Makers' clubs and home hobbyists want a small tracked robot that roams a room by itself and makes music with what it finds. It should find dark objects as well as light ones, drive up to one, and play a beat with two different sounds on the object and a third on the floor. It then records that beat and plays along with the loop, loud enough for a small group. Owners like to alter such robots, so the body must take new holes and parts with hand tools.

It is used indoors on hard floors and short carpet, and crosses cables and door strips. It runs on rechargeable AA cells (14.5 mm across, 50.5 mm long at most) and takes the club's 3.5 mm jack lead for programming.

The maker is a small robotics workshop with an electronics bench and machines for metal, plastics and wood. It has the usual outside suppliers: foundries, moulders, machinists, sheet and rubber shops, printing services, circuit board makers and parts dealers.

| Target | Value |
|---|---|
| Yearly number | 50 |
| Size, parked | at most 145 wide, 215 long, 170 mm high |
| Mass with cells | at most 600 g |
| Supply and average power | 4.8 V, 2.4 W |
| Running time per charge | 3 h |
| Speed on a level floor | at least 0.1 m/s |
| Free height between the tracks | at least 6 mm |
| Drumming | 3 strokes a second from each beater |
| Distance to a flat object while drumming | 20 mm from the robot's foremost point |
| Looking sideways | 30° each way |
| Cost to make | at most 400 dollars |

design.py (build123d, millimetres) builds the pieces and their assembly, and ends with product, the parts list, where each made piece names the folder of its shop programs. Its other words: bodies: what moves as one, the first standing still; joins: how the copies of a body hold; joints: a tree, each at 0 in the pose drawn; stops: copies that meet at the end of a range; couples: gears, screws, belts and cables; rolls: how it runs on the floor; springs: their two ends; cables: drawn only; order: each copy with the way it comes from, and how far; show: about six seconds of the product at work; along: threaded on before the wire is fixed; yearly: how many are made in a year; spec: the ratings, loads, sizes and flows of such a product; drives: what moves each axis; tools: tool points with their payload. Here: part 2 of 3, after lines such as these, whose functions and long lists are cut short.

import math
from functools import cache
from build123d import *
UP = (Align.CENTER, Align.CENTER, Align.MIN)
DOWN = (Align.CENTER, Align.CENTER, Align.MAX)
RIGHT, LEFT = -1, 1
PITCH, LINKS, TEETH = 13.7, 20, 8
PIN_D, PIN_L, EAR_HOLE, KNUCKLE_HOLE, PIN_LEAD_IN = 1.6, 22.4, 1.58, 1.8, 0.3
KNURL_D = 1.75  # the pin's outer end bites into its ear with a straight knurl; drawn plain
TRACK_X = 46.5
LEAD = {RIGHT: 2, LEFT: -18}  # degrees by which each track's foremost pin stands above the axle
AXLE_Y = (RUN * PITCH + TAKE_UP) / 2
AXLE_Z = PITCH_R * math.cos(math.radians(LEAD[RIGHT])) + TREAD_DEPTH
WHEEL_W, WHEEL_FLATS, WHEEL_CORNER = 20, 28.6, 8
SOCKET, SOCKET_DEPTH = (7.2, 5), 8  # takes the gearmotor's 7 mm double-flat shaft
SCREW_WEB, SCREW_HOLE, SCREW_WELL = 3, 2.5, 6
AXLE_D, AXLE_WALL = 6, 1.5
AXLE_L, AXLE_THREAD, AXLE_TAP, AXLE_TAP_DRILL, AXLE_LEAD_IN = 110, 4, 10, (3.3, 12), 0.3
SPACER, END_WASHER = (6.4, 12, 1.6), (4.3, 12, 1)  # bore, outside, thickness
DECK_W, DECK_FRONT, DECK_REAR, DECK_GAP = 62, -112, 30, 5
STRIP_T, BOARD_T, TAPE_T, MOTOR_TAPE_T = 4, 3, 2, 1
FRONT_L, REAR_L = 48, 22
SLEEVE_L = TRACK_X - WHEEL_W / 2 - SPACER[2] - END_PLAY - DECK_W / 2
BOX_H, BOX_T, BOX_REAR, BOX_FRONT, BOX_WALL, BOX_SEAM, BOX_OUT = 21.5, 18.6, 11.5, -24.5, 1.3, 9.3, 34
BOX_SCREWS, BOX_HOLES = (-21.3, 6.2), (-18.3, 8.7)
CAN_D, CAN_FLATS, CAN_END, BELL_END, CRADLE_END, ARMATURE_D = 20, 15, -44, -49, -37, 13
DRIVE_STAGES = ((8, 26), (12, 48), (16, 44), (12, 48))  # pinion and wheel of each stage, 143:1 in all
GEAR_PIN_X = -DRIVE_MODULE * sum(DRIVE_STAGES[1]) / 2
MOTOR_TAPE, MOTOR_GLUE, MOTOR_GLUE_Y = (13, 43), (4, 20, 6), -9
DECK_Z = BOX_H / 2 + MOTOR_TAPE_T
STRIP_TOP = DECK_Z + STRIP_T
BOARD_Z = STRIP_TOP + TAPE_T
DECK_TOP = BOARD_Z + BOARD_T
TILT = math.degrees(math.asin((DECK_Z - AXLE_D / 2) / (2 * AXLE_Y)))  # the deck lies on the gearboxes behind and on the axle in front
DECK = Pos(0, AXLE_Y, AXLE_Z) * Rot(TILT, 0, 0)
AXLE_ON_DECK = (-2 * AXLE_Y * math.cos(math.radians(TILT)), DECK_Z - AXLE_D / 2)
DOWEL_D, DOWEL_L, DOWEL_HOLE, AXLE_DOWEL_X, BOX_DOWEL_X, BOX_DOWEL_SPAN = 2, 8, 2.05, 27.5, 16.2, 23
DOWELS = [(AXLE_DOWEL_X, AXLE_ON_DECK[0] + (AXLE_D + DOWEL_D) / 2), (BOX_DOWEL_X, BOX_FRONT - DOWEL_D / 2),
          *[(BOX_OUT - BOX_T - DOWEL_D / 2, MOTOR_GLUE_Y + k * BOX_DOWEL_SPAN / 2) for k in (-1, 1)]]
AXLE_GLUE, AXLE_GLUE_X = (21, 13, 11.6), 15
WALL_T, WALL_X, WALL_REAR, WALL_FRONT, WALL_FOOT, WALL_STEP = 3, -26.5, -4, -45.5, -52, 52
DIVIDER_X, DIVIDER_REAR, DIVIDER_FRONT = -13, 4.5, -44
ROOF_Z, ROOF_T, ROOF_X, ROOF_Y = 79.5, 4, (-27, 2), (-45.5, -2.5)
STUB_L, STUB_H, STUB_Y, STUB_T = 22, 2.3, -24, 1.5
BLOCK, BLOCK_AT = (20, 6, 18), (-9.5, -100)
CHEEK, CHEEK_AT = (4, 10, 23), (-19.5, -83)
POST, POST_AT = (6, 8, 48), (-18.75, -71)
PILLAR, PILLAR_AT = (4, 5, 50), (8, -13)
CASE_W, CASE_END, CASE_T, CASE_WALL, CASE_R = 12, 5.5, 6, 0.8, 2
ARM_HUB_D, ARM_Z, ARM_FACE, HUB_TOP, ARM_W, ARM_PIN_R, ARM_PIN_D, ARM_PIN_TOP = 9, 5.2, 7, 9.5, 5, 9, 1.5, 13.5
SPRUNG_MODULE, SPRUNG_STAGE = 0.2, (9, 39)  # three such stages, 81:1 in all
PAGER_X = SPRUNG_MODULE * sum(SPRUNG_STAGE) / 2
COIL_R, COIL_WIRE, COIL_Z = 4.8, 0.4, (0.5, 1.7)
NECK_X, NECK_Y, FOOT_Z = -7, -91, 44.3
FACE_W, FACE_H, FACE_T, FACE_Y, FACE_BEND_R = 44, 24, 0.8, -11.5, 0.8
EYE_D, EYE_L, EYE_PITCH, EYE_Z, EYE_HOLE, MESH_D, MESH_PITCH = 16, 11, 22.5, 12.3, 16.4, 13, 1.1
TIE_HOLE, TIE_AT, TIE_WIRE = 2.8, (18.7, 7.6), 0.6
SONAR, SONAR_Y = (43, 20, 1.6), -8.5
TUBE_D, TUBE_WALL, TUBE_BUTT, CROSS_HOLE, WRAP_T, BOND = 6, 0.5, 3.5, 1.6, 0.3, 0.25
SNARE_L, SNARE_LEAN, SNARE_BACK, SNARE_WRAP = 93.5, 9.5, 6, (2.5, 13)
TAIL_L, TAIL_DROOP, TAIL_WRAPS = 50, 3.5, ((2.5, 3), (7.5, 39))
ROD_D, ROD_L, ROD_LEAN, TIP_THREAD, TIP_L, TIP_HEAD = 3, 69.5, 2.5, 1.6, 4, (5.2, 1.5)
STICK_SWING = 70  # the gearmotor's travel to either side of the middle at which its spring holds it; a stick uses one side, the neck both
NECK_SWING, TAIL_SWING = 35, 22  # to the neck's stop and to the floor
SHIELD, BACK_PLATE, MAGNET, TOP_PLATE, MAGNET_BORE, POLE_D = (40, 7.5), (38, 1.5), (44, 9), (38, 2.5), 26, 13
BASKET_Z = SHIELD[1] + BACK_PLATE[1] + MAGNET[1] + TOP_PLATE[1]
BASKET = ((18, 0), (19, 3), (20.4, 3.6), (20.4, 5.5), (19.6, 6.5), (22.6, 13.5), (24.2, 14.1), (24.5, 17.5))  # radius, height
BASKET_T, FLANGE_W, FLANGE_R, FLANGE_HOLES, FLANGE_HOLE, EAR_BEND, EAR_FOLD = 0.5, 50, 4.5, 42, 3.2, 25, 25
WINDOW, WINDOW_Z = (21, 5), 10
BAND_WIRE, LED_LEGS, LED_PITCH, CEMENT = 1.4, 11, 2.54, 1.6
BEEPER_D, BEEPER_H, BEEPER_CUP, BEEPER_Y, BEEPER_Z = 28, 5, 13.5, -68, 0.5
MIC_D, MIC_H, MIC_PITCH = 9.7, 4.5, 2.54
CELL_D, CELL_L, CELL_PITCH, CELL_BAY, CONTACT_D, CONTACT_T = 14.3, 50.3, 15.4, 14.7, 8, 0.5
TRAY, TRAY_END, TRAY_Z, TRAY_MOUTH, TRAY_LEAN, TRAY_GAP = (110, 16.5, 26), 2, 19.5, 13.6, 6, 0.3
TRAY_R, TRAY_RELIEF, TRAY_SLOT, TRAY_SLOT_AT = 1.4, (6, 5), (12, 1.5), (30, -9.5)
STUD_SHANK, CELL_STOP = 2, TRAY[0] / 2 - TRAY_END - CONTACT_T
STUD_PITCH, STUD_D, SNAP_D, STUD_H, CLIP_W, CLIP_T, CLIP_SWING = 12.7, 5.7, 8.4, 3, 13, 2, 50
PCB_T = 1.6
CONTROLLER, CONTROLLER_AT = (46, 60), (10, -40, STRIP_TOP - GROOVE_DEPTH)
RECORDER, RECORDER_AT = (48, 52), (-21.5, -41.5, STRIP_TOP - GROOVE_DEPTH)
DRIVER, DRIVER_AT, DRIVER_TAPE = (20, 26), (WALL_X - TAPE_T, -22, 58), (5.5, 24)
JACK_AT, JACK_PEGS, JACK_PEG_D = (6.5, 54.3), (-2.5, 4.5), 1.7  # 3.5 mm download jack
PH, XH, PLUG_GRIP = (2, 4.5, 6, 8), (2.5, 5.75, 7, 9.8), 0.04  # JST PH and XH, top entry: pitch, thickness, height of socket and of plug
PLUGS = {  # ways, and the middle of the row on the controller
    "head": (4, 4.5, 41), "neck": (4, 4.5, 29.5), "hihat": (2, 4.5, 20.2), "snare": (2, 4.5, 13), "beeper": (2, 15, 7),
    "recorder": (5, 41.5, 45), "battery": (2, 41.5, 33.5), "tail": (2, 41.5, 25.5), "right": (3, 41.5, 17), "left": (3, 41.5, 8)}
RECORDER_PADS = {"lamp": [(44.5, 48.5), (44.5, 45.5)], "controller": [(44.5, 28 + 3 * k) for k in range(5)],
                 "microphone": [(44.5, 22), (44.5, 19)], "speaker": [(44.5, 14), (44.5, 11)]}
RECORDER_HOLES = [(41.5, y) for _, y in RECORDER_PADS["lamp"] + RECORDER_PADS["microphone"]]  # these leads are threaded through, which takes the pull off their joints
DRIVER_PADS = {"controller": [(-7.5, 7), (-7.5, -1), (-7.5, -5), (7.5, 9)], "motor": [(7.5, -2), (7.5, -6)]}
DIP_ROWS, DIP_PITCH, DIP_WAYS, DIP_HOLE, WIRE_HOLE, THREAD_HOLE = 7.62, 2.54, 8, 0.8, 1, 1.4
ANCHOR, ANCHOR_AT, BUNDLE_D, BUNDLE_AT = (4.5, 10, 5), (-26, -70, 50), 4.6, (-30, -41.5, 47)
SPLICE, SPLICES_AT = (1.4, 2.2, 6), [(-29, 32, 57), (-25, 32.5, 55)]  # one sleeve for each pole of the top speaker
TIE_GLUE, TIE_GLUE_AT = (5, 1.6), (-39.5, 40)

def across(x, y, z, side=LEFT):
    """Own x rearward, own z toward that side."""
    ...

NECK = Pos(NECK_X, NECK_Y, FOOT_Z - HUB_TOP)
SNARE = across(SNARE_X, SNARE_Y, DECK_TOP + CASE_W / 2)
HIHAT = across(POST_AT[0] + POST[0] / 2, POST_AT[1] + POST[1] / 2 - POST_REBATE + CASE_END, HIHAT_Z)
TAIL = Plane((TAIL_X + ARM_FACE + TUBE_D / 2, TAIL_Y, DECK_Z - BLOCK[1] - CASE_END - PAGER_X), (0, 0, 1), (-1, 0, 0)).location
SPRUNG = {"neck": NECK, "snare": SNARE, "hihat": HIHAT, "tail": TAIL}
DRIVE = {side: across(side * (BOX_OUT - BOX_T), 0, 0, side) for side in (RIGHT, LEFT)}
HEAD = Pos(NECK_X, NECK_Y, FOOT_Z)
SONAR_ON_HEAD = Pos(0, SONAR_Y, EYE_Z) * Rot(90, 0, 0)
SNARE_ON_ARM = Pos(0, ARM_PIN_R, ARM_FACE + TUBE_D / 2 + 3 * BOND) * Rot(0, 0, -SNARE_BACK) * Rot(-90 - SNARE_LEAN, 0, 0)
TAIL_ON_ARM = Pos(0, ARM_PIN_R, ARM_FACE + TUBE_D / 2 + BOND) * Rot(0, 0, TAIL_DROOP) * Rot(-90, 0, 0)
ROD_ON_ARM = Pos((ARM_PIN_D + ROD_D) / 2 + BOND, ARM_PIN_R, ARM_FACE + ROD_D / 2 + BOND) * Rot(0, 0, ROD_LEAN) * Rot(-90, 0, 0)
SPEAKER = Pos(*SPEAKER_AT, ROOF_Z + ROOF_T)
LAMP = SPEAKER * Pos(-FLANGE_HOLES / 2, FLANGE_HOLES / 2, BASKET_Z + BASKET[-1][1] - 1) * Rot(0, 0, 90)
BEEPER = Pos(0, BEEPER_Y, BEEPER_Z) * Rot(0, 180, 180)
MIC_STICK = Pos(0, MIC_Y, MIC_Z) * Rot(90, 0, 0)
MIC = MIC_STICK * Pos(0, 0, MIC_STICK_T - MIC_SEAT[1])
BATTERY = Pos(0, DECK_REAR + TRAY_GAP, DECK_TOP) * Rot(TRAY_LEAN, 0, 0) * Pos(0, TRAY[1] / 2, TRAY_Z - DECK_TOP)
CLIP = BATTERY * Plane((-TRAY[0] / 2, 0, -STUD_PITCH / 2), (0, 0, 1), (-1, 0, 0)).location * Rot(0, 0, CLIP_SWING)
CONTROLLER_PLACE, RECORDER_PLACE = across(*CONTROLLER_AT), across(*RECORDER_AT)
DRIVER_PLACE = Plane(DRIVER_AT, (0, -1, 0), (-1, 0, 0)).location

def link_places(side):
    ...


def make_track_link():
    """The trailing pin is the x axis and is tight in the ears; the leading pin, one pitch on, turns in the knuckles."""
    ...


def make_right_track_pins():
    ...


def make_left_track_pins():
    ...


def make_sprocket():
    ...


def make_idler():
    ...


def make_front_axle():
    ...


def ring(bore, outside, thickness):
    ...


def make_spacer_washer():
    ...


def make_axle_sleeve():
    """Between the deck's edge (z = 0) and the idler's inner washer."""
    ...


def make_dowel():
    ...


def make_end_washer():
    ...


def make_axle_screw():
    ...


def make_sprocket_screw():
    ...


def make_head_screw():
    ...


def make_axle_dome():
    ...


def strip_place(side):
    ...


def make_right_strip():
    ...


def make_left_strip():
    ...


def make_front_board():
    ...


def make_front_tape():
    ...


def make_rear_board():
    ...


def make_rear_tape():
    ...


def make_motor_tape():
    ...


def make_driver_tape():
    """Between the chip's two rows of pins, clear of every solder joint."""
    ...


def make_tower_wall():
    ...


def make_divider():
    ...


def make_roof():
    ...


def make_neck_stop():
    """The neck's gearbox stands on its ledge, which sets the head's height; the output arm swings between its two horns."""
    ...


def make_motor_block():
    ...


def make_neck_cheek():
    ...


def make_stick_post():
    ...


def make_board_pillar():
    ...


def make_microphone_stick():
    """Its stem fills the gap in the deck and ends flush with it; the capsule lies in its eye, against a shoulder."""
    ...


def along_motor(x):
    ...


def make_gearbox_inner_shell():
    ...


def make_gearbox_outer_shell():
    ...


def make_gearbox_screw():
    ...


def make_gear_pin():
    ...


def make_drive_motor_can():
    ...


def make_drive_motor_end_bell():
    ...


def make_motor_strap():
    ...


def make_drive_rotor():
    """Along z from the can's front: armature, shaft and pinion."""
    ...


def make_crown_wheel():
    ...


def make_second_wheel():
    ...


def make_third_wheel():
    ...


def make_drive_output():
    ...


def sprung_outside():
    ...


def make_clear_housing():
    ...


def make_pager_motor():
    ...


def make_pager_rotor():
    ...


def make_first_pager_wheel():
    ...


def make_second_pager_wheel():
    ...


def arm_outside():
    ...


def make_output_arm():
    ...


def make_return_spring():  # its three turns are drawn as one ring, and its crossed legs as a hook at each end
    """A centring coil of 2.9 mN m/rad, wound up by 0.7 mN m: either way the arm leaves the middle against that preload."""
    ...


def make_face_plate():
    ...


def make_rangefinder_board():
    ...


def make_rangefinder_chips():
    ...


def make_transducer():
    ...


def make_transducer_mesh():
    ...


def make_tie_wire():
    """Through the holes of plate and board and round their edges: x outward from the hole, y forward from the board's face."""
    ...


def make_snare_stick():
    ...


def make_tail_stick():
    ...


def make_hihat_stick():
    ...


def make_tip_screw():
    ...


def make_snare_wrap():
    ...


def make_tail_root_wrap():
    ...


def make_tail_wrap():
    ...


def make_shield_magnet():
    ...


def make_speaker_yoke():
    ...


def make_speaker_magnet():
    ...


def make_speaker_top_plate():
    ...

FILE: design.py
def make_speaker_basket():
    rim, top = BASKET[-1]
    with BuildPart() as flange:
        with BuildSketch(Plane.XY.offset(top)):
            RectangleRounded(FLANGE_W, FLANGE_W, FLANGE_R)
            Circle(rim - BASKET_T, mode=Mode.SUBTRACT)
            with GridLocations(FLANGE_HOLES, FLANGE_HOLES, 2, 2):
                Circle(FLANGE_HOLE / 2, mode=Mode.SUBTRACT)
        extrude(amount=BASKET_T)
    corner = Vector(1, -1, 0).normalized()
    fold = Plane(corner * EAR_FOLD + (0, 0, top + BASKET_T), (1, 1, 0), corner)
    with BuildPart() as basket:
        with BuildSketch(Plane.XZ):
            Polygon((POLE_D / 2 + 2, 0), *BASKET, *[(r - BASKET_T, min(z + BASKET_T / 2, top) if z else BASKET_T) for r, z in BASKET[::-1]], (POLE_D / 2 + 2, BASKET_T), align=None)
        revolve(axis=Axis.Z)
        for turn in (45, 135):
            with BuildSketch(Plane.XZ.rotated((0, 0, turn))):
                with Locations((0, WINDOW_Z)):
                    RectangleRounded(*WINDOW, 2)
            extrude(amount=rim, both=True, mode=Mode.SUBTRACT)
        add(flange.part.split(fold, Keep.BOTTOM))
        add(flange.part.split(fold, Keep.TOP).rotate(Axis(fold.origin, fold.x_dir), EAR_BEND))
    return basket.part


def make_speaker_cone():
    rim, top, coil = BASKET[-1][0] - BASKET_T, BASKET[-1][1], POLE_D / 2 + 0.3
    with BuildPart() as cone:
        with BuildSketch(Plane.XZ):
            with BuildLine():
                for up in (0, 0.3):
                    ThreePointArc((rim, top + up), (rim - 2, top + 1 + up), (rim - 4, top + up))
                    Line((rim - 4, top + up), (coil, 7 + up))
                    ThreePointArc((coil, 7 + up), (coil / 2, 9 + up), (0, 9.6 + up))
                Line((rim, top), (rim, top + 0.3))
                Line((0, 9.6), (0, 9.9))
            make_face()
            with Locations((coil, -TOP_PLATE[1])):
                Rectangle(0.4, 7.3 + TOP_PLATE[1], align=Align.MIN)  # voice coil
        revolve(axis=Axis.Z)
    return cone.part


def make_speaker_tags():
    with BuildPart() as tags:
        with Locations((0, BASKET[2][0], BASKET[2][1])):
            Box(10, 1, BASKET[3][1] - BASKET[2][1], align=(Align.CENTER, Align.MIN, Align.MIN))
            with Locations((-3.5, 1, 0), (3.5, 1, 0)):
                Box(2, 2, 0.5, align=(Align.CENTER, Align.MIN, Align.MIN))
    return tags.part


def make_green_band():
    """Two turns of hook-up wire round the lower magnet, twisted behind to hold the leads."""
    r = SHIELD[0] / 2 + BAND_WIRE / 2
    with BuildPart() as band:
        with Locations((0, 0, 0), (0, 0, BAND_WIRE * 0.9)):
            Torus(r, BAND_WIRE / 2)
        with Locations(Pos(0, r - BAND_WIRE / 4, BAND_WIRE * 0.45) * Rot(-100, 0, 0)):
            Cylinder(BAND_WIRE * 0.7, 10, align=UP)
        Cylinder(SHIELD[0] / 2 - 0.01, 10, mode=Mode.SUBTRACT)
    return band.part


def make_record_lamp():
    with BuildPart() as lamp:
        Cylinder(1.5, 5.2, align=UP)
        fillet(lamp.edges().sort_by(Axis.Z)[-1], 1.45)
        Cylinder(1.9, 1, align=UP)
        with GridLocations(LED_PITCH, 0, 2, 1):
            Cylinder(0.25, LED_LEGS, align=DOWN)
    return lamp.part


def make_lamp_sleeve():
    return ring(0.5, 2.2, LED_LEGS - 1)


def make_beeper_basket():
    """The rim is z = 0, the magnet points to -z."""
    r = BEEPER_D / 2
    with BuildPart() as basket:
        with BuildSketch(Plane.XZ):
            Polygon((0, -2.6), (0, -BEEPER_H), (BEEPER_CUP / 2, -BEEPER_H), (BEEPER_CUP / 2, -3.1), (r - 2.6, -3.1), (r - 2.3, -1.1), (r, -1.1), (r, 0), (r - 2, 0), (r - 2, -0.6), (r - 2.8, -0.6), (r - 3, -2.6), align=None)
        revolve(axis=Axis.Z)
        with PolarLocations(r - 5, 6):
            Hole(1.1)
        with Locations((-1.5, 5 - r, -3.1), (1.5, 5 - r, -3.1)):
            Box(2, 3, 0.6, align=DOWN)  # solder tags
    return basket.part


def make_beeper_cone():
    r = BEEPER_D / 2 - 2
    with BuildPart() as cone:
        with BuildSketch(Plane.XZ):
            line = [(r, -0.6), (r - 2.5, -0.6), (5, -2), (2.5, -1), (0, -0.8)]
            Polygon(*[(x, z + 0.25) for x, z in line], *line[::-1], align=None)
        revolve(axis=Axis.Z)
    return cone.part


def make_microphone():
    with BuildPart() as capsule:
        Cylinder(MIC_D / 2, MIC_H, align=UP)
        fillet(capsule.edges().filter_by(GeomType.CIRCLE), 0.25)
        with Locations((0, 0, MIC_H)):
            Cylinder(3.5, 0.2, align=UP)  # dust cloth
        with Locations((0, -2)), GridLocations(MIC_PITCH, 0, 2, 1):
            Cylinder(0.9, 0.2, align=DOWN)
    return capsule.part


# ---------------------------------------------------------------- battery (bought)
def make_battery_holder():
    inside = TRAY[0] - 2 * TRAY_END
    with BuildPart() as tray:
        Box(*TRAY)
        fillet(tray.edges().filter_by(Axis.X), TRAY_R)
        with BuildSketch(Plane.YZ):
            with Locations((0, CELL_PITCH / 2), (0, -CELL_PITCH / 2)):
                Circle(CELL_BAY / 2)
            with Locations((0, CELL_PITCH), (0, -CELL_PITCH)):
                Rectangle(TRAY_MOUTH, CELL_PITCH)
        extrude(amount=inside / 2, both=True, mode=Mode.SUBTRACT)
        with BuildSketch(Plane.XZ):
            with GridLocations(inside - TRAY_RELIEF[0], TRAY[2], 2, 2):  # these free the lips from the end walls
                RectangleRounded(TRAY_RELIEF[0], 2 * TRAY_RELIEF[1], 1.5)
            with Locations((0, TRAY_SLOT_AT[1])), GridLocations(2 * TRAY_SLOT_AT[0], 0, 2, 1):
                SlotOverall(*TRAY_SLOT)
        extrude(amount=TRAY[1], both=True, mode=Mode.SUBTRACT)
        with Locations((CELL_STOP + CONTACT_T / 2, 0)):
            Box(CONTACT_T, CONTACT_D, CELL_PITCH, mode=Mode.SUBTRACT)
        with Locations(Plane.YZ.reverse().offset(TRAY[0] / 2)), GridLocations(0, STUD_PITCH, 1, 2):
            Hole(STUD_SHANK / 2, TRAY_END)
    return tray.part


def cell_places():
    """Lower row: plus to the right, on the small stud; upper row: plus to the left, on the strap."""
    return [Pos(row * (CELL_STOP - k * CELL_L), 0, row * CELL_PITCH / 2) * Rot(0, 90 * row, 0) for row in (-1, 1) for k in (1, 2)]


def cell_spring():
    """A conical coil at its fitted length; free, it is 10 long."""
    fitted = 2 * (CELL_STOP - CELL_L)  # the turns are drawn as one shell
    with BuildPart() as spring:
        Cone(CONTACT_D / 2 - 0.5, 2.5, fitted, align=UP)
        Cone(CONTACT_D / 2 - 1.1, 1.9, fitted, align=UP, mode=Mode.SUBTRACT)
    return spring.part


def make_plus_contact():
    with BuildPart() as contact:
        Cylinder(CONTACT_D / 2, CONTACT_T, align=DOWN)
        with Locations(((STUD_PITCH - CELL_PITCH) / 2, 0)):
            Hole(STUD_SHANK / 2)
    return contact.part


def make_minus_contact():
    with BuildPart() as contact:
        add(make_plus_contact())
        add(cell_spring())
    return contact.part


def make_link_contact():
    with BuildPart() as contact:
        with BuildSketch():
            SlotCenterToCenter(CELL_PITCH, CONTACT_D)
        extrude(amount=-CONTACT_T)
        with Locations((-CELL_PITCH / 2, 0)):
            add(cell_spring())
    return contact.part


def make_cell():
    with BuildPart() as cell:
        Cylinder(CELL_D / 2, CELL_L - 1.2, align=UP)
        fillet(cell.edges().filter_by(GeomType.CIRCLE), 0.5)
        Cylinder(2.55, CELL_L, align=UP)
    return cell.part


def make_snap_stud():
    with BuildPart() as stud:
        Cylinder(STUD_D / 2, STUD_H, align=UP)
        fillet(stud.edges().sort_by(Axis.Z)[-1], 0.5)
        with Locations((0, 0, STUD_H)):
            Hole(1.5, STUD_H - 1)
        Cylinder(STUD_SHANK / 2, TRAY_END + CONTACT_T, align=DOWN)
    return stud.part


def make_snap_socket():
    with BuildPart() as socket:
        with BuildSketch() as outline:
            RegularPolygon(SNAP_D / 2, 6)
            fillet(outline.vertices(), 1)
        extrude(amount=STUD_H)
        with Locations((0, 0, STUD_H)):
            Hole(STUD_D / 2, STUD_H - 0.4)
        Cylinder(STUD_SHANK / 2, TRAY_END + CONTACT_T, align=DOWN)
    return socket.part


def make_clip_pad():
    with BuildPart() as pad:
        with BuildSketch(Plane.XY.offset(STUD_H + 0.4)):
            with Locations((STUD_PITCH / 2, 0)):
                SlotCenterToCenter(STUD_PITCH, CLIP_W)
        extrude(amount=CLIP_T)
        fillet(pad.faces().sort_by(Axis.Z)[-1].edges(), CLIP_T / 2)
        with Locations((0, 0), (STUD_PITCH, 0)):
            Hole(STUD_SHANK / 2)
    return pad.part


def make_clip_rivet():
    with BuildPart() as rivet:
        add(ring(STUD_SHANK, 5, 0.6))
        fillet(rivet.faces().sort_by(Axis.Z)[-1].edges(), 0.4)
    return rivet.part


# ---------------------------------------------------------------- circuit boards and what stands on them
def make_controller_board():
    with BuildPart() as board:
        Box(*CONTROLLER, PCB_T, align=Align.MIN)
        with Locations(JACK_AT), Locations(*[(x, 0) for x in JACK_PEGS]):
            Hole(JACK_PEG_D / 2)
    return board.part


def make_recorder_board():
    with BuildPart() as board:
        Box(*RECORDER, PCB_T, align=Align.MIN)
        with Locations(*sum(RECORDER_PADS.values(), [])):
            Hole(WIRE_HOLE / 2)
        with Locations(*RECORDER_HOLES):
            Hole(THREAD_HOLE / 2)
    return board.part


def make_neck_driver_board():
    with BuildPart() as board:
        Box(*DRIVER, PCB_T, align=UP)
        with GridLocations(DIP_ROWS, DIP_PITCH, 2, DIP_WAYS):
            Hole(DIP_HOLE / 2)
        with Locations(*sum(DRIVER_PADS.values(), [])):
            Hole(WIRE_HOLE / 2)
    return board.part


def make_bridge_chip():
    """DIP-16 to JEDEC MS-001, seated on z = 0."""
    with BuildPart() as chip:
        with Locations((0, 0, 0.5)):
            Box(6.4, 19.3, 3.4, align=UP)
        chamfer(chip.faces().sort_by(Axis.Z)[-1].edges(), 0.3)
        with Locations((0, 9.65, 3.9)):
            Hole(1, 0.6)
        with GridLocations(DIP_ROWS - 0.65, DIP_PITCH, 2, DIP_WAYS):
            Box(0.9, 1.3, 2.3, align=UP)
        with GridLocations(DIP_ROWS, DIP_PITCH, 2, DIP_WAYS):
            Box(0.25, 0.5, PCB_T + 0.8, align=DOWN)
    return chip.part


def socket(ways, series=PH):
    """Its row of pins runs along y; the slot in the -x wall keys the plug."""
    pitch, thick, high, _ = series
    with BuildPart() as shroud:
        Box(thick, (ways + 1) * pitch, high, align=UP)
        with Locations((0, 0, 1.5)):
            Box(thick - 1, (ways + 1) * pitch - 1, high, align=UP, mode=Mode.SUBTRACT)
            with Locations((-thick / 2, 0)):
                Box(2, (ways - 1) * pitch, high, align=UP, mode=Mode.SUBTRACT)
    return shroud.part


def plug(ways, series=PH):
    pitch, thick, _, high = series
    with BuildPart() as body:
        with Locations((0, 0, 1.5)):
            Box(thick - 1 + PLUG_GRIP, (ways + 1) * pitch - 1, high - 1.5, align=UP)
            with Locations((0.5 - thick / 2, 0)):
                Box(1, (ways - 1) * pitch - 0.2, high - 1.5, align=UP)
        with Locations((0, 0, high)), GridLocations(0, pitch, 1, ways):
            Box(1.6, 1.6, 1, align=DOWN, mode=Mode.SUBTRACT)
    return body.part


def make_battery_socket():
    return socket(2, XH)


def make_battery_plug():
    """Of a larger series than all other plugs, so that it goes into no socket but the fused one."""
    return plug(2, XH)


def make_two_way_socket():
    return socket(2)


def make_three_way_socket():
    return socket(3)


def make_four_way_socket():
    return socket(4)


def make_five_way_socket():
    return socket(5)


def make_two_way_plug():
    return plug(2)


def make_three_way_plug():
    """For a track motor. Its middle way is empty, so that no stick's motor can be plugged onto the bridge."""
    return plug(3)


def make_four_way_plug():
    return plug(4)


def make_five_way_plug():
    return plug(5)


def plug_place(name):
    return CONTROLLER_PLACE * Pos(*PLUGS[name][1:], PCB_T)


def make_lead_anchor():
    """The taped splice: the blue leads come in from behind, the head's fine ones from above."""
    with BuildPart() as anchor:
        add(bead(*ANCHOR, 1.5))
        with Locations((0, -3.5, 0)):
            Box(2.8, ANCHOR[1], 3.4, align=(Align.CENTER, Align.MIN, Align.CENTER), mode=Mode.SUBTRACT)
            Box(1.8, 5.5, ANCHOR[2], align=(Align.CENTER, Align.MIN, Align.MIN), mode=Mode.SUBTRACT)
    return anchor.part


def make_splice_sleeve():
    return ring(*SPLICE)


def make_cable_tie():
    """Round the y axis; its head lies against the wall at +x."""
    wall = WALL_X - BUNDLE_AT[0]
    with BuildPart() as tie:
        with BuildSketch(Plane.XZ):
            Circle(BUNDLE_D / 2 + 1)
            with Locations((wall - 2.25, BUNDLE_D / 2 + 2)):
                RectangleRounded(4.5, 3.6, 0.8)
            Circle(BUNDLE_D / 2, mode=Mode.SUBTRACT)
        extrude(amount=1.25, both=True)
    return tie.part


# ---------------------------------------------------------------- glue that shows; each bead is drawn where it sets
def bead(length, width, height, radius):
    with BuildPart() as drop:
        Box(length, width, height)
        fillet(drop.edges(), radius)
    return drop.part


def make_axle_glue():
    """Round the axle (x), under one deck strip."""
    with BuildPart() as glue:
        with Locations((0, 0, 0.8)):
            add(bead(*AXLE_GLUE, 4.5))
        with Locations((0, 0, AXLE_D / 2)):
            Box(DECK_W, 20, 10, align=UP, mode=Mode.SUBTRACT)
            Box(DECK_W, AXLE_D / 3, 1, mode=Mode.SUBTRACT)  # where the axle lies on the wood
        Cylinder(AXLE_D / 2, AXLE_L, rotation=(0, 90, 0), mode=Mode.SUBTRACT)
    return glue.part


def make_motor_glue():
    """In the corner between a deck strip (z = 0) and a drive gearbox's inner face (x = 0)."""
    width, length, height = MOTOR_GLUE
    with BuildPart() as glue:
        add(bead(2 * width, length, 2 * height, width - 0.5))
        split(bisect_by=Plane.XY, keep=Keep.BOTTOM)
        split(bisect_by=Plane.YZ, keep=Keep.BOTTOM)
    return glue.part


def make_beeper_glue():
    with BuildPart() as glue:
        Cone(BEEPER_CUP / 2 - 0.5, BEEPER_CUP / 2, DECK_Z - BEEPER_Z - BEEPER_H, align=UP)
    return glue.part


def make_tie_glue():
    """The dab on the tower's wall below the tied leads."""
    with BuildPart() as glue:
        Cylinder(TIE_GLUE[0] / 2, TIE_GLUE[1], align=UP)
        fillet(glue.edges().sort_by(Axis.Z)[-1], TIE_GLUE[1] - 0.2)
    return glue.part


def make_neck_glue():
    """In the corner between the deck (z = 0) and the neck block's front (y = 0)."""
    with BuildPart() as glue:
        add(bead(BLOCK[0] - 1, 13, 14, 6))
        split(bisect_by=Plane.XY)
        split(bisect_by=Plane.XZ)
    return glue.part


def make_post_glue():
    """Over the post's head and the hi-hat's gearbox, with a run down the post; drawn about the post's foot."""
    home = Pos(*POST_AT, STRIP_TOP).inverse()
    with BuildPart() as glue:
        with Locations((-1.5, 1, POST[2] - 5.5)):
            add(bead(8.6, 14, 18, 4))
        with Locations((-2.4, -3.4, 27)):
            add(bead(5, 5, 27, 2.4))
        with Locations((-2.6, 3.5, 31)):
            add(bead(6, 6, 16, 2.8))
        add(make_stick_post(), mode=Mode.SUBTRACT)
        add(home * HIHAT * sprung_outside(), mode=Mode.SUBTRACT)
        add(home * Pos(*ANCHOR_AT) * bead(*ANCHOR, 1.5), mode=Mode.SUBTRACT)
    return glue.part


def make_battery_glue():
    """A wedge and fillet along x between the deck's rear edge (the x axis) and the leaning holder."""
    slope, low = math.tan(math.radians(TRAY_LEAN)), DECK_Z - DECK_TOP
    with BuildPart() as glue:
        with BuildSketch(Plane.YZ):
            with BuildLine():
                Polyline((-5, 0), (0, 0), (0, low), (TRAY_GAP - low * slope, low), (TRAY_GAP - 5 * slope, 5))
                SagittaArc((TRAY_GAP - 5 * slope, 5), (-5, 0), 0.6)
            make_face()
        extrude(amount=DECK_W / 2 - 1, both=True)
    return glue.part


def stick_epoxy(on_arm, diameter, top, aside=0.0):
    """Round a stick's butt, and right round the arm, which it holds by its shape; drawn in the gearmotor's coordinates."""
    low = -TUBE_BUTT - 1
    with BuildPart() as epoxy:
        with Locations(on_arm * Pos(-aside, 0.6, low)):
            Cylinder(diameter / 2 + 1.2 + aside, top - low, align=UP)
        fillet(epoxy.edges().filter_by(GeomType.CIRCLE), 1)
        split(bisect_by=Plane.XY.offset(ARM_Z + 0.2))
        with Locations((0, ARM_PIN_R + 0.5, ARM_FACE - 0.5)):
            add(bead(ARM_W + 2.4, 7, 5, 1.5))
        with Locations(on_arm * Pos(0, 0, -TUBE_BUTT)):
            Cylinder(diameter / 2, 30, align=UP, mode=Mode.SUBTRACT)
        add(arm_outside(), mode=Mode.SUBTRACT)
    return epoxy.part


def make_snare_epoxy():
    return stick_epoxy(SNARE_ON_ARM, TUBE_D, SNARE_WRAP[0])


def make_tail_epoxy():
    return stick_epoxy(TAIL_ON_ARM, TUBE_D, TAIL_WRAPS[0][0])


def make_hihat_epoxy():  # the wire that lashes rod to arm lies inside this bead
    return stick_epoxy(ROD_ON_ARM, ROD_D, 3.5, aside=1)


def make_foot_epoxy():
    """Laid round the hub with the screwed head upside down, so that it runs away from the bearing; drawn in the gearmotor's coordinates."""
    with BuildPart() as epoxy:
        with BuildSketch(Plane.XY.offset(HUB_TOP)):
            with Locations((0, -2)):
                SlotOverall(27, 15)
        with BuildSketch(Plane.XY.offset(ARM_Z + 1.2)):
            with Locations((0, -1)):
                SlotOverall(16, 12)
        loft()
        add(arm_outside(), mode=Mode.SUBTRACT)
    return epoxy.part


def make_sensor_epoxy():
    """On the foot, round the lower edge of the rangefinder's board; drawn about the neck."""
    with BuildPart() as epoxy:
        with Locations((0, SONAR_Y + 2.3, FACE_T)):
            add(bead(30, 6.6, 8, 3))
        split(bisect_by=Plane.XY.offset(FACE_T))
        with Locations(SONAR_ON_HEAD):
            Box(SONAR[0], SONAR[1], 2 * SONAR[2], mode=Mode.SUBTRACT)
    return epoxy.part


# ---------------------------------------------------------------- where the gears stand
def drive_train(side):
    """Each turning part of a drive gearmotor: its axis on the deck and its turns for one turn of the sprocket."""
    last, third, second, first = (wheel / pinion for pinion, wheel in DRIVE_STAGES[::-1])
    pin = DRIVE[side] * Pos(GEAR_PIN_X, 0, 0)
    return {"Drive output": (DRIVE[side], 1), "Third wheel": (pin, -last), "Second wheel": (DRIVE[side], last * third),
            "Crown wheel": (pin, -last * third * second), "Drive rotor": (DRIVE[side] * along_motor(BOX_FRONT).location, -last * third * second * first)}


def drive_places(name):
    return [DECK * drive_train(side)[name][0] * Rot(0, 0, -side * (LEAD[side] + TILT) * drive_train(side)[name][1]) for side in (RIGHT, LEFT)]


def wheel_place(side, y):
    return across(side * TRACK_X, y, AXLE_Z, side) * Rot(0, 0, -side * LEAD[side])


def axle_end(side, x):
    return across(side * x, -AXLE_Y, AXLE_Z, side)


def plugs_of(ways):
    return [name for name, row in PLUGS.items() if row[0] == ways and name != "battery"]


if __name__ == "__main__":
    SIDES, MOTORS, DRIVES = (RIGHT, LEFT), [DECK * place for place in SPRUNG.values()], [DECK * place for place in DRIVE.values()]
    track_link, sprocket, idler, sprocket_screw = make_track_link(), make_sprocket(), make_idler(), make_sprocket_screw()
    spacer_washer, end_washer, axle_screw, axle_dome, axle_glue = make_spacer_washer(), make_end_washer(), make_axle_screw(), make_axle_dome(), make_axle_glue()
    motor_tape, motor_glue, motor_block, battery_glue = make_motor_tape(), make_motor_glue(), make_motor_block(), make_battery_glue()
    dowel, axle_sleeve, splice_sleeve = make_dowel(), make_axle_sleeve(), make_splice_sleeve()
    inner_shell, outer_shell, gearbox_screw, gear_pin = make_gearbox_inner_shell(), make_gearbox_outer_shell(), make_gearbox_screw(), make_gear_pin()
    motor_can, end_bell, motor_strap, drive_rotor = make_drive_motor_can(), make_drive_motor_end_bell(), make_motor_strap(), make_drive_rotor()
    crown_wheel, second_wheel, third_wheel, drive_output = make_crown_wheel(), make_second_wheel(), make_third_wheel(), make_drive_output()
    clear_housing, pager_motor, pager_rotor = make_clear_housing(), make_pager_motor(), make_pager_rotor()
    first_pager_wheel, second_pager_wheel, output_arm, return_spring = make_first_pager_wheel(), make_second_pager_wheel(), make_output_arm(), make_return_spring()
    transducer, transducer_mesh, tie_wire, lamp_sleeve = make_transducer(), make_transducer_mesh(), make_tie_wire(), make_lamp_sleeve()
    cell, snap_stud, snap_socket, clip_rivet = make_cell(), make_snap_stud(), make_snap_socket(), make_clip_rivet()
    two_way_socket, four_way_socket, two_way_plug, four_way_plug = make_two_way_socket(), make_four_way_socket(), make_two_way_plug(), make_four_way_plug()
    three_way_socket, three_way_plug = make_three_way_socket(), make_three_way_plug()
    EYES = [DECK * HEAD * SONAR_ON_HEAD * Pos(side * EYE_PITCH / 2, 0, 0) for side in SIDES]
    assembly = Compound(children=[
        DECK * strip_place(RIGHT) * make_right_strip(),  # Right strip-1
        DECK * strip_place(LEFT) * make_left_strip(),  # Left strip-1
        DECK * Pos(0, DECK_FRONT + FRONT_L / 2, STRIP_TOP) * make_front_tape(),  # Front tape-1
        DECK * Pos(0, DECK_FRONT + FRONT_L / 2, BOARD_Z) * make_front_board(),  # Front board-1
        DECK * Pos(0, DECK_REAR - REAR_L / 2, STRIP_TOP) * make_rear_tape(),  # Rear tape-1
        DECK * Pos(0, DECK_REAR - REAR_L / 2, BOARD_Z) * make_rear_board(),  # Rear board-1
        DECK * across(WALL_X, STUB_Y, STRIP_TOP) * make_tower_wall(),  # Tower wall-1
        DECK * across(DIVIDER_X, STUB_Y, STRIP_TOP) * make_divider(),  # Divider-1
        DECK * Pos(sum(ROOF_X) / 2, sum(ROOF_Y) / 2, ROOF_Z) * make_roof(),  # Roof-1
        DECK * Pos(*BLOCK_AT, STRIP_TOP) * motor_block,  # Motor block-1
        DECK * Pos(TAIL.position.X + CASE_T / 2, DECK_REAR, DECK_Z - BLOCK[1] / 2) * Rot(90, 0, 0) * motor_block,  # Motor block-2
        DECK * Pos(*CHEEK_AT, STRIP_TOP) * make_neck_cheek(),  # Neck cheek-1
        DECK * Pos(NECK_X, NECK_Y + CASE_W / 2 + BOARD_T, DECK_TOP) * Rot(90, 0, 0) * make_neck_stop(),  # Neck stop-1
        DECK * Pos(*POST_AT, STRIP_TOP) * make_stick_post(),  # Stick post-1
        DECK * Pos(*PILLAR_AT, DECK_Z) * make_board_pillar(),  # Board pillar-1
        DECK * MIC_STICK * make_microphone_stick(),  # Microphone stick-1
        *[DECK * Pos(side * x, y, STRIP_TOP - DOWEL_L) * dowel for side in SIDES for x, y in DOWELS],  # Dowel
        *[DECK * Pos(side * (DECK_W - MOTOR_TAPE[0]) / 2, CRADLE_END + MOTOR_TAPE[1] / 2, BOX_H / 2) * motor_tape for side in SIDES],  # Motor tape
        *[DECK * Pos(DRIVE[side].position.X, MOTOR_GLUE_Y, DECK_Z) * Rot(0, 0, turn) * motor_glue for side, turn in ((RIGHT, 180), (LEFT, 0))],  # Motor glue
        *[place * inner_shell for place in DRIVES],  # Gearbox inner shell
        *[place * outer_shell for place in DRIVES],  # Gearbox outer shell
        *[place * Pos(BOX_SCREWS[0], k * BOX_SCREWS[1], BOX_T - 1.5) * gearbox_screw for place in DRIVES for k in (-1, 1)],  # Gearbox screw
        *[place * Pos(GEAR_PIN_X, 0, BOX_T / 2) * gear_pin for place in DRIVES],  # Gear pin
        *[place * motor_can for place in DRIVES],  # Drive motor can
        *[place * end_bell for place in DRIVES],  # Drive motor end bell
        *[place * motor_strap for place in DRIVES],  # Motor strap
        *[place * drive_rotor for place in drive_places("Drive rotor")],  # Drive rotor
        *[place * crown_wheel for place in drive_places("Crown wheel")],  # Crown wheel
        *[place * second_wheel for place in drive_places("Second wheel")],  # Second wheel
        *[place * third_wheel for place in drive_places("Third wheel")],  # Third wheel
        *[place * drive_output for place in drive_places("Drive output")],  # Drive output
        *[wheel_place(side, AXLE_Y) * sprocket for side in SIDES],  # Sprocket
        *[wheel_place(side, AXLE_Y) * Pos(0, 0, SOCKET_DEPTH + SCREW_WEB - WHEEL_W / 2) * sprocket_screw for side in SIDES],  # Sprocket screw
        axle_end(LEFT, 0) * make_front_axle(),  # Front axle-1
        *[DECK * Pos(side * AXLE_GLUE_X, *AXLE_ON_DECK) * axle_glue for side in SIDES],  # Axle glue
        *[axle_end(side, DECK_W / 2) * axle_sleeve for side in SIDES],  # Axle sleeve
        *[axle_end(side, DECK_W / 2 + SLEEVE_L) * spacer_washer for side in SIDES],  # Spacer washer
        *[wheel_place(side, -AXLE_Y) * idler for side in SIDES],  # Idler
        *[axle_end(side, AXLE_L / 2) * end_washer for side in SIDES],  # End washer
        *[axle_end(side, AXLE_L / 2 + END_WASHER[2]) * axle_screw for side in SIDES],  # Axle screw
        *[axle_end(side, AXLE_L / 2 + END_WASHER[2]) * axle_dome for side in SIDES],  # Axle dome
        *[place * track_link for side in SIDES for place in link_places(side)],  # Track link
        Pos(-TRACK_X, 0, 0) * make_right_track_pins(),  # Right track pins-1
        Pos(TRACK_X, 0, 0) * make_left_track_pins(),  # Left track pins-1
        *[place * clear_housing for place in MOTORS],  # Clear housing
        *[place * Pos(PAGER_X, 0, 0) * pager_motor for place in MOTORS],  # Pager motor
        *[place * Pos(PAGER_X, 0, 0) * pager_rotor for place in MOTORS],  # Pager rotor
        *[place * first_pager_wheel for place in MOTORS],  # First pager wheel
        *[place * Pos(PAGER_X, 0, 0) * second_pager_wheel for place in MOTORS],  # Second pager wheel
        *[place * output_arm for place in MOTORS],  # Output arm
        *[place * return_spring for place in MOTORS],  # Return spring
        DECK * Pos(BLOCK_AT[0], BLOCK_AT[1] - BLOCK[1] / 2, DECK_TOP) * make_neck_glue(),  # Neck glue-1
        DECK * Pos(*POST_AT, STRIP_TOP) * make_post_glue(),  # Post glue-1
        DECK * HEAD * make_face_plate(),  # Face plate-1

        DECK * HEAD * Pos(0, 0, FACE_T) * make_head_screw(),  # Head screw-1
        DECK * NECK * make_foot_epoxy(),  # Foot epoxy-1
        DECK * HEAD * SONAR_ON_HEAD * make_rangefinder_board(),  # Rangefinder board-1
        DECK * HEAD * SONAR_ON_HEAD * make_rangefinder_chips(),  # Rangefinder chips-1
        *[place * transducer for place in EYES],  # Transducer
        *[place * transducer_mesh for place in EYES],  # Transducer mesh
        *[DECK * HEAD * SONAR_ON_HEAD * Rot(0, 0, turn) * Pos(*TIE_AT) * Rot(90, 0, 0) * tie_wire for turn in (180, 0)],  # Tie wire
        DECK * HEAD * make_sensor_epoxy(),  # Sensor epoxy-1
        DECK * SNARE * SNARE_ON_ARM * make_snare_stick(),  # Snare stick-1
        DECK * SNARE * SNARE_ON_ARM * Pos(0, 0, SNARE_WRAP[0]) * make_snare_wrap(),  # Snare wrap-1
        DECK * SNARE * make_snare_epoxy(),  # Snare epoxy-1
        DECK * HIHAT * ROD_ON_ARM * make_hihat_stick(),  # Hihat stick-1
        DECK * HIHAT * ROD_ON_ARM * Pos(0, 0, ROD_L - TUBE_BUTT) * make_tip_screw(),  # Tip screw-1
        DECK * HIHAT * make_hihat_epoxy(),  # Hihat epoxy-1
        DECK * TAIL * TAIL_ON_ARM * make_tail_stick(),  # Tail stick-1
        DECK * TAIL * TAIL_ON_ARM * Pos(0, 0, TAIL_WRAPS[0][0]) * make_tail_root_wrap(),  # Tail root wrap-1
        DECK * TAIL * TAIL_ON_ARM * Pos(0, 0, TAIL_WRAPS[1][0]) * make_tail_wrap(),  # Tail wrap-1
        DECK * TAIL * make_tail_epoxy(),  # Tail epoxy-1
        DECK * SPEAKER * make_shield_magnet(),  # Shield magnet-1
        DECK * SPEAKER * Pos(0, 0, SHIELD[1]) * make_speaker_yoke(),  # Speaker yoke-1
        DECK * SPEAKER * Pos(0, 0, SHIELD[1] + BACK_PLATE[1]) * make_speaker_magnet(),  # Speaker magnet-1
        DECK * SPEAKER * Pos(0, 0, BASKET_Z - TOP_PLATE[1]) * make_speaker_top_plate(),  # Speaker top plate-1
        DECK * SPEAKER * Pos(0, 0, BASKET_Z) * make_speaker_basket(),  # Speaker basket-1
        DECK * SPEAKER * Pos(0, 0, BASKET_Z) * make_speaker_cone(),  # Speaker cone-1
        DECK * SPEAKER * Pos(0, 0, BASKET_Z) * make_speaker_tags(),  # Speaker tags-1
        DECK * SPEAKER * Pos(0, 0, SHIELD[1] - BAND_WIRE) * make_green_band(),  # Green band-1
        DECK * LAMP * make_record_lamp(),  # Record lamp-1
        *[DECK * LAMP * Pos(k * LED_PITCH / 2, 0, -LED_LEGS) * lamp_sleeve for k in (-1, 1)],  # Lamp sleeve
        DECK * BEEPER * make_beeper_basket(),  # Beeper basket-1
        DECK * BEEPER * make_beeper_cone(),  # Beeper cone-1
        DECK * Pos(0, BEEPER_Y, BEEPER_Z + BEEPER_H) * make_beeper_glue(),  # Beeper glue-1
        DECK * MIC * make_microphone(),  # Microphone-1
        DECK * BATTERY * make_battery_holder(),  # Battery holder-1
        DECK * BATTERY * Pos(-CELL_STOP, 0, -CELL_PITCH / 2) * Rot(0, 90, 0) * make_plus_contact(),  # Plus contact-1
        DECK * BATTERY * Pos(-CELL_STOP, 0, CELL_PITCH / 2) * Rot(0, 90, 180) * make_minus_contact(),  # Minus contact-1
        DECK * BATTERY * Pos(CELL_STOP, 0, 0) * Rot(0, -90, 0) * make_link_contact(),  # Link contact-1
        DECK * CLIP * snap_stud,  # Holder stud-1
        DECK * CLIP * Rot(0, 0, -CLIP_SWING) * Pos(STUD_PITCH, 0, 0) * snap_socket,  # Holder socket-1
        *[DECK * BATTERY * place * cell for place in cell_places()],  # Cell
        DECK * Pos(0, DECK_REAR, DECK_TOP) * battery_glue,  # Battery glue-1
        DECK * CLIP * make_clip_pad(),  # Clip pad-1
        DECK * CLIP * Pos(0, 0, STUD_H + 0.4) * Rot(180, 0, 0) * snap_socket,  # Clip socket-1
        DECK * CLIP * Pos(STUD_PITCH, 0, STUD_H + 0.4) * Rot(180, 0, 0) * snap_stud,  # Clip stud-1
        *[DECK * CLIP * Pos(x, 0, STUD_H + 0.4 + CLIP_T) * clip_rivet for x in (0, STUD_PITCH)],  # Clip rivet
        DECK * CONTROLLER_PLACE * make_controller_board(),  # Controller board-1
        DECK * RECORDER_PLACE * make_recorder_board(),  # Recorder board-1
        DECK * DRIVER_PLACE * make_neck_driver_board(),  # Neck driver board-1
        DECK * DRIVER_PLACE * Pos(0, 0, PCB_T) * make_bridge_chip(),  # Bridge chip-1
        DECK * DRIVER_PLACE * Pos(0, 0, -TAPE_T) * make_driver_tape(),  # Driver tape-1
        DECK * plug_place("battery") * make_battery_socket(),  # Battery socket-1
        DECK * plug_place("battery") * make_battery_plug(),  # Battery plug-1
        *[DECK * plug_place(name) * two_way_socket for name in plugs_of(2)],  # Two-way socket
        *[DECK * plug_place(name) * two_way_plug for name in plugs_of(2)],  # Two-way plug
        *[DECK * plug_place(name) * three_way_socket for name in plugs_of(3)],  # Three-way socket
        *[DECK * plug_place(name) * three_way_plug for name in plugs_of(3)],  # Three-way plug
        *[DECK * plug_place(name) * four_way_socket for name in plugs_of(4)],  # Four-way socket
        *[DECK * plug_place(name) * four_way_plug for name in plugs_of(4)],  # Four-way plug
        DECK * plug_place("recorder") * make_five_way_socket(),  # Five-way socket-1
        DECK * plug_place("recorder") * make_five_way_plug(),  # Five-way plug-1
        DECK * Pos(*ANCHOR_AT) * make_lead_anchor(),  # Lead anchor-1
        *[DECK * Pos(x, y, z - SPLICE[2] / 2) * splice_sleeve for x, y, z in SPLICES_AT],  # Splice sleeve
        DECK * across(WALL_X, *TIE_GLUE_AT, RIGHT) * make_tie_glue(),  # Tie glue-1
        DECK * Pos(*BUNDLE_AT) * make_cable_tie(),  # Cable tie-1
    ])


# ---------------------------------------------------------------- the product
def made(name, material, finish, **more):
    return {name: {"folder": name.lower().replace(" ", "_"), "material": material, "finish": finish, **more}}


def bought(sold_as, *parts, **more):
    """The parts of one bought unit, each (name, material, finish, grams)."""
    return {name: {"bought": sold_as, "material": material, "finish": finish, "grams": grams, **more} for name, material, finish, grams in parts}


YELLOW, CREAM, MILKY, AMBER = "#f2cf0a plastic", "#d9c792 plastic", "#ddd2c4 plastic", "#d8c39a plastic"
BLACK, WHITE = "black plastic", "white plastic"
DRIVE_UNIT = "right-angle gearmotor, 143:1 spur gearbox, 130 brushed motor, 3-6 V, 65 rpm, 0.3 N m stalled"
SPRUNG_UNIT = "sprung pager gearmotor, 81:1 spur gearbox, 6 mm coreless motor, 3-5 V, spring-centred, limited swing to either side"
SPEAKER_UNIT = "shielded loudspeaker 50 x 50 x 38, 16 ohm, 2 W"
HOLDER_UNIT = "battery holder 4 x AA, long 2 x 2, snap studs, 4.8 V"
HOT_GLUE, EPOXY = "hot-melt glue (EVA resin)", "five-minute epoxy resin"

PIECES = {
    **made("Track link", "ABS", YELLOW),  # 2000 a year, from a one-cavity mould: half the cost of printing them
    **made("Sprocket", "PA12", BLACK), **made("Idler", "PA12", BLACK),  # printed in black powder at this yearly number
    **made("Front axle", "aluminium 6063-T6", "aluminium", threads=[{"male": False, "d": AXLE_THREAD, "pitch": 0.7, "from": [0, 0, k * AXLE_L / 2], "to": [0, 0, k * (AXLE_L / 2 - AXLE_TAP)]} for k in (-1, 1)]),
    **made("Axle dome", "ABS", "#e4e0d8 plastic"), **made("Axle sleeve", "HDPE", MILKY),
    **made("Face plate", "aluminium 5052-H32", "aluminium"),
    **made("Snare stick", "aluminium 6063-T6", "aluminium"), **made("Tail stick", "aluminium 6063-T6", "aluminium"),
    **made("Hihat stick", "PA6-GF30", "#e6e4cf plastic"),
    **{k: v for name in ("Right strip", "Left strip", "Front board", "Rear board", "Roof", "Motor block", "Neck cheek", "Neck stop", "Stick post", "Board pillar", "Microphone stick")
       for k, v in made(name, "beech", "beech").items()},
    **made("Tower wall", "spruce", "spruce"), **made("Divider", "spruce", "spruce"),  # pale box wood, grain upright
    **{k: v for name in ("Front tape", "Rear tape", "Motor tape", "Driver tape") for k, v in made(name, "foam", "white foam").items()},
    **made("Controller board", "FR4", "#15241a plastic"), **made("Recorder board", "FR4", "#1f4f9a plastic"), **made("Neck driver board", "FR4", "#d2b25e plastic"),  # the finish is solder mask or bare laminate
    **bought(f"set of {LINKS} stainless track pins {PIN_D} x {PIN_L}, one end knurled to {KNURL_D}", ("Right track pins", "stainless steel", "stainless steel", 7), ("Left track pins", "stainless steel", "stainless steel", 7)),
    "Sprocket screw": {"bought": "TAPPING 2.2x9.5", "finish": "blackened steel"}, "Head screw": {"bought": "TAPPING 2.2x4.5"},
    "Axle screw": {"bought": "ISO4762 M4x8"}, "Spacer washer": {"bought": "ISO7089 M6"}, "Dowel": {"bought": "ISO2338 2x8"},
    **bought("large washer ISO 7093 M4", ("End washer", "steel", "zinc steel", 0.8)),
    **bought("wafer-head screw M1.6x4", ("Tip screw", "steel", "nickel", 0.3), threads=[{"male": True, "d": TIP_THREAD, "pitch": 0.35, "from": [0, 0, 0], "to": [0, 0, -TIP_L]}]),
    **bought(DRIVE_UNIT, ("Gearbox inner shell", "ABS", CREAM, 3.5), ("Gearbox outer shell", "ABS", CREAM, 3.5), ("Gearbox screw", "steel", "zinc steel", 0.3),
             ("Gear pin", "steel", "steel", 0.4), ("Drive motor can", "steel", "zinc steel", 10), ("Drive motor end bell", "nylon", CREAM, 1.5), ("Motor strap", "nylon", CREAM, 0.5),
             ("Drive rotor", "steel", "copper", 7), ("Crown wheel", "acetal", WHITE, 0.5), ("Second wheel", "acetal", WHITE, 0.8), ("Third wheel", "acetal", WHITE, 0.6), ("Drive output", "acetal", WHITE, 1.6)),
    **bought(SPRUNG_UNIT, ("Clear housing", "PC", "clear", 1), ("Pager motor", "steel", "nickel", 0.9), ("Pager rotor", "steel", "copper", 0.4),
             ("First pager wheel", "acetal", WHITE, 0.08), ("Second pager wheel", "acetal", WHITE, 0.08), ("Output arm", "acetal", CREAM, 0.6)),
    **bought(SPRUNG_UNIT, ("Return spring", "spring steel", "blackened steel", 0.1), flexible=True),
    **bought("ultrasonic rangefinder module SRF05, 40 kHz, 5 V, 4 mA", ("Rangefinder board", "FR4", "#2f7d52 paint", 2.8), ("Rangefinder chips", "epoxy", BLACK, 0.5),
             ("Transducer", "aluminium", "aluminium", 2), ("Transducer mesh", "steel", "#5d5a5c paint", 0.2)),
    **bought(SPEAKER_UNIT, ("Shield magnet", "hard ferrite", "#3c3c40 paint", 26.4), ("Speaker yoke", "steel", "brass", 25.3), ("Speaker magnet", "hard ferrite", "#46464a paint", 42.9),
             ("Speaker top plate", "steel", "brass", 18.8), ("Speaker basket", "steel", "black paint", 14.1), ("Speaker cone", "paper", "black paper", 1), ("Speaker tags", "tinned brass", "tin", 0.15)),
    **bought("small loudspeaker 28 x 5, 32 ohm, 0.5 W", ("Beeper basket", "steel", "black paint", 5), ("Beeper cone", "PET", BLACK, 0.1)),
    **bought("electret microphone, 9.7 mm, with black dust cloth", ("Microphone", "aluminium", "black paint", 0.6)),
    **bought("red lamp, light-emitting diode 3 mm, 2 V, 20 mA", ("Record lamp", "epoxy", "#e02818 plastic", 0.15)),
    **bought(HOLDER_UNIT, ("Battery holder", "ABS", BLACK, 14), ("Holder stud", "brass", "nickel", 0.3), ("Holder socket", "brass", "nickel", 0.3), ("Plus contact", "brass", "nickel", 0.2)),
    **bought(HOLDER_UNIT, ("Minus contact", "spring steel", "nickel", 0.3), ("Link contact", "spring steel", "nickel", 0.8), flexible=True),
    **bought("NiMH cell AA, 1.2 V, 2 Ah", ("Cell", "steel", "#1c1c1e paint", 26)),
    **bought("9 V snap clip with leads", ("Clip pad", "PVC", BLACK, 0.7), ("Clip socket", "brass", "nickel", 0.3), ("Clip stud", "brass", "nickel", 0.3), ("Clip rivet", "brass", "nickel", 0.1)),
    **bought("L293D dual bridge, DIP-16, 0.6 A", ("Bridge chip", "epoxy", BLACK, 1)),
    **{k: v for word, ways in (("Two", 2), ("Three", 3), ("Four", 4), ("Five", 5)) for part in ("socket", "plug")
       for k, v in bought(f"JST PH {part}, {ways}-way, keyed, 2 A", (f"{word}-way {part}", "PA66", WHITE, ways / 20)).items()},
    **{k: v for part in ("socket", "plug") for k, v in bought(f"JST XH {part}, 2-way, keyed, 3 A", (f"Battery {part}", "PA66", WHITE, 0.2)).items()},
    **bought("heat-shrink sleeve 2.4 mm", ("Lamp sleeve", "polyolefin rubber", "black rubber", 0.05)),
    **bought("self-fusing rubber tape over a splice", ("Lead anchor", "rubber EPDM", "black rubber", 0.25)),
    **bought("solder sleeve for one butt splice", ("Splice sleeve", "polyolefin rubber", MILKY, 0.05)),
    **bought("cable tie 2.5 x 100, nylon, 80 N", ("Cable tie", "PA66", MILKY, 0.1), flexible=True),
    **bought("tinned copper wire 0.6", ("Tie wire", "copper wire", "tin", 0.035), flexible=True),
    **bought("green hook-up wire 1.4", ("Green band", "PVC-covered cord", "#12695a plastic", 1)),  # stranded copper in PVC that only ties and carries no current
    **{k: v for name, grams in (("Snare wrap", 0.1), ("Tail wrap", 0.3), ("Tail root wrap", 0.03))
       for k, v in bought(f"black insulating tape for the {name.lower()}", (name, "PVC tape", BLACK, grams), flexible=True).items()},
    **{k: v for name, finish, grams in (("Axle glue", MILKY, 1.1), ("Motor glue", MILKY, 0.35), ("Beeper glue", MILKY, 0.8), ("Tie glue", "#e6cf9c plastic", 0.03), ("Neck glue", "#d8b29c plastic", 0.6), ("Post glue", "#dcc4ac plastic", 1.2), ("Battery glue", MILKY, 1))
       for k, v in bought(f"{HOT_GLUE} for the {name[:-5].lower()}", (name, "EVA resin", finish, grams)).items()},
    **{k: v for name, grams in (("Snare epoxy", 0.4), ("Tail epoxy", 0.4), ("Hihat epoxy", 0.4), ("Foot epoxy", 0.7), ("Sensor epoxy", 0.6))
       for k, v in bought(f"{EPOXY} for the {name[:-6].lower()}", (name, "epoxy resin", AMBER, grams)).items()},
}


def copies(name, count):
    return [f"{name}-{k}" for k in range(1, count + 1)]


def spot(place):
    return [round(v, 4) for v in (DECK * place).position]


def heading(x, y, z, place=Location()):
    """A direction on the deck, or at that place on it, in the product's frame."""
    return [round(v, 6) for v in (DECK * place * Pos(x, y, z)).position - (DECK * place).position]


def hinge(name, place, **more):
    return {"name": name, "type": "hinge", "on": "frame", "moves": name, "at": spot(place), "axis": heading(0, 0, 1, place), **more}


# Each track is a pinned chain that runs round with its sprocket; like any chain, it is drawn at rest on the frame
BODIES, JOINTS, COUPLES, DRIVEN, JOINS = {"frame": ["Right strip-1"]}, [], [], [], []
DRIVE_PARTS, SPRUNG_PARTS = {}, {}

for n, (side, hand) in enumerate(((RIGHT, "right"), (LEFT, "left")), 1):
    train, driver = drive_train(side), None
    for part, (place, turns) in train.items():
        name = f"{hand} track" if driver is None else f"{hand} {part.lower()}"
        BODIES[name] = [f"{part}-{n}"]
        JOINTS.append(hinge(name, place))
        if driver:
            COUPLES.append({"follows": name, "drive": driver[0], "ratio": turns / driver[2], "between": [f"{part}-{n}", driver[1]], "unit": True})
        driver = (name, f"{part}-{n}", turns)
    BODIES[f"{hand} track"] += [f"Sprocket-{n}", f"Sprocket screw-{n}"]
    BODIES[f"{hand} idler"] = [f"Idler-{n}"]
    JOINTS.append(hinge(f"{hand} idler", across(side * TRACK_X, *AXLE_ON_DECK, side)))
    COUPLES.append({"follows": f"{hand} idler", "drive": f"{hand} track", "between": [f"Idler-{n}", f"Sprocket-{n}"], "belt": f"{hand.title()} track pins-1"})  # the belt is the links and pins together
    DRIVEN.append({"joint": f"{hand} track", "by": [f"Drive motor can-{n}", f"Drive rotor-{n}"], "rated": 0.075, "peak": 0.28, "speed": 380})  # the gearmotor behind its bridge; its slip clutch is left out
    DRIVE_PARTS[side] = [f"{part}-{n}" for part in ("Gearbox inner shell", "Gearbox outer shell", "Gear pin", "Drive motor can", "Drive motor end bell", "Motor strap", *train)]
    DRIVE_PARTS[side] += [f"Gearbox screw-{2 * n - k}" for k in (0, 1)]
    # Each link is tight on one pin, by its ears, and its knuckles turn on the next
    JOINS += [[f"{hand.title()} track pins-1", link, "press"] for link in copies("Track link", 2 * LINKS)[(n - 1) * LINKS:n * LINKS]]
    JOINS += [[f"Dowel-{n * len(DOWELS) - k}", f"{hand.title()} strip-1", "glue"] for k in range(len(DOWELS))]
    JOINS += [[a, b, "glue"] for a, b in (
        *[(f"{piece}-1", f"{hand.title()} strip-1") for piece in ("Front tape", "Rear tape", "Beeper glue", "Microphone stick")],
        (f"Motor tape-{n}", f"{hand.title()} strip-1"), (f"Motor tape-{n}", f"Gearbox outer shell-{n}"), (f"Motor tape-{n}", f"Gearbox inner shell-{n}"),
        (f"Motor glue-{n}", f"{hand.title()} strip-1"), (f"Motor glue-{n}", f"Gearbox inner shell-{n}"),
        (f"Axle glue-{n}", f"{hand.title()} strip-1"), (f"Axle glue-{n}", "Front axle-1"))]
    JOINS.append([f"Axle dome-{n}", f"Axle screw-{n}", "glue"])  # a dab of hot glue, which lets go when warmed; with two screws out, wheels and track slide off as one
    JOINS += [[f"Tie wire-{n}", "Face plate-1", "tie"], [f"Tie wire-{n}", "Rangefinder board-1", "tie"], [f"Lamp sleeve-{n}", "Record lamp-1", "press"]]  # the sleeves are shrunk on by heat

RANGES = {"neck": [-NECK_SWING, NECK_SWING], "snare": [0, STICK_SWING], "hihat": [0, STICK_SWING], "tail": [0, STICK_SWING]}  # on level ground the floor stops the tail sooner
RANGEFINDER = ["Rangefinder board-1", "Rangefinder chips-1", *copies("Transducer", 2), *copies("Transducer mesh", 2)]
CARRIED = {"neck": ["Face plate-1", "Head screw-1", "Foot epoxy-1", "Sensor epoxy-1", *RANGEFINDER, *copies("Tie wire", 2)],
           "snare": ["Snare stick-1", "Snare wrap-1", "Snare epoxy-1"], "hihat": ["Hihat stick-1", "Tip screw-1", "Hihat epoxy-1"],
           "tail": ["Tail stick-1", "Tail root wrap-1", "Tail wrap-1", "Tail epoxy-1"]}
SPRINGS = []
for n, (name, place) in enumerate(SPRUNG.items(), 1):
    BODIES[name] = [f"Output arm-{n}", *CARRIED[name]]
    JOINTS.append(hinge(name, place, range=RANGES[name]))
    driver = (name, f"Output arm-{n}")
    for label, part, x in (("second wheel", f"Second pager wheel-{n}", PAGER_X), ("first wheel", f"First pager wheel-{n}", 0), ("rotor", f"Pager rotor-{n}", PAGER_X)):
        BODIES[f"{name} {label}"] = [part]
        JOINTS.append(hinge(f"{name} {label}", place * Pos(x, 0, 0)))
        COUPLES.append({"follows": f"{name} {label}", "drive": driver[0], "ratio": -SPRUNG_STAGE[1] / SPRUNG_STAGE[0], "between": [part, driver[1]], "unit": True})
        driver = (f"{name} {label}", part)
    peak, speed = (0.0055, 620) if name == "neck" else (0.008, 900)  # the neck's bridge leaves its motor 3.3 V
    DRIVEN.append({"joint": name, "by": [f"Pager motor-{n}", f"Pager rotor-{n}"], "rated": 0.003, "peak": peak, "speed": speed})
    SPRINGS.append({"copy": f"Return spring-{n}", "from": ["frame", spot(place * Pos(COIL_R, 0, -0.5))], "to": [name, spot(place * Pos(0, COIL_R, ARM_Z + 1))]})
    SPRUNG_PARTS[name] = [f"{part}-{n}" for part in ("Clear housing", "Pager motor", "Pager rotor", "Output arm", "Return spring", "First pager wheel", "Second pager wheel")]
    if name != "neck":
        JOINS += [[f"{name.title()} epoxy-1", f"Output arm-{n}", "glue"], [f"{name.title()} epoxy-1", f"{name.title()} stick-1", "glue"]]

# The snap clip is the switch. As drawn it is on the lower stud only; it is pulled off, turned and pressed onto both.
BODIES["clip"] = ["Clip pad-1", "Clip socket-1", "Clip stud-1", *copies("Clip rivet", 2)]
JOINTS.append({**hinge("clip", CLIP), "type": "turn-slide", "range": {"slide": [0, STUD_H], "turn": [-CLIP_SWING, 0]}, "comes_out": True, "after": {"clip.slide": STUD_H},
               "holds_by": ["Clip socket-1", "Holder stud-1"]})
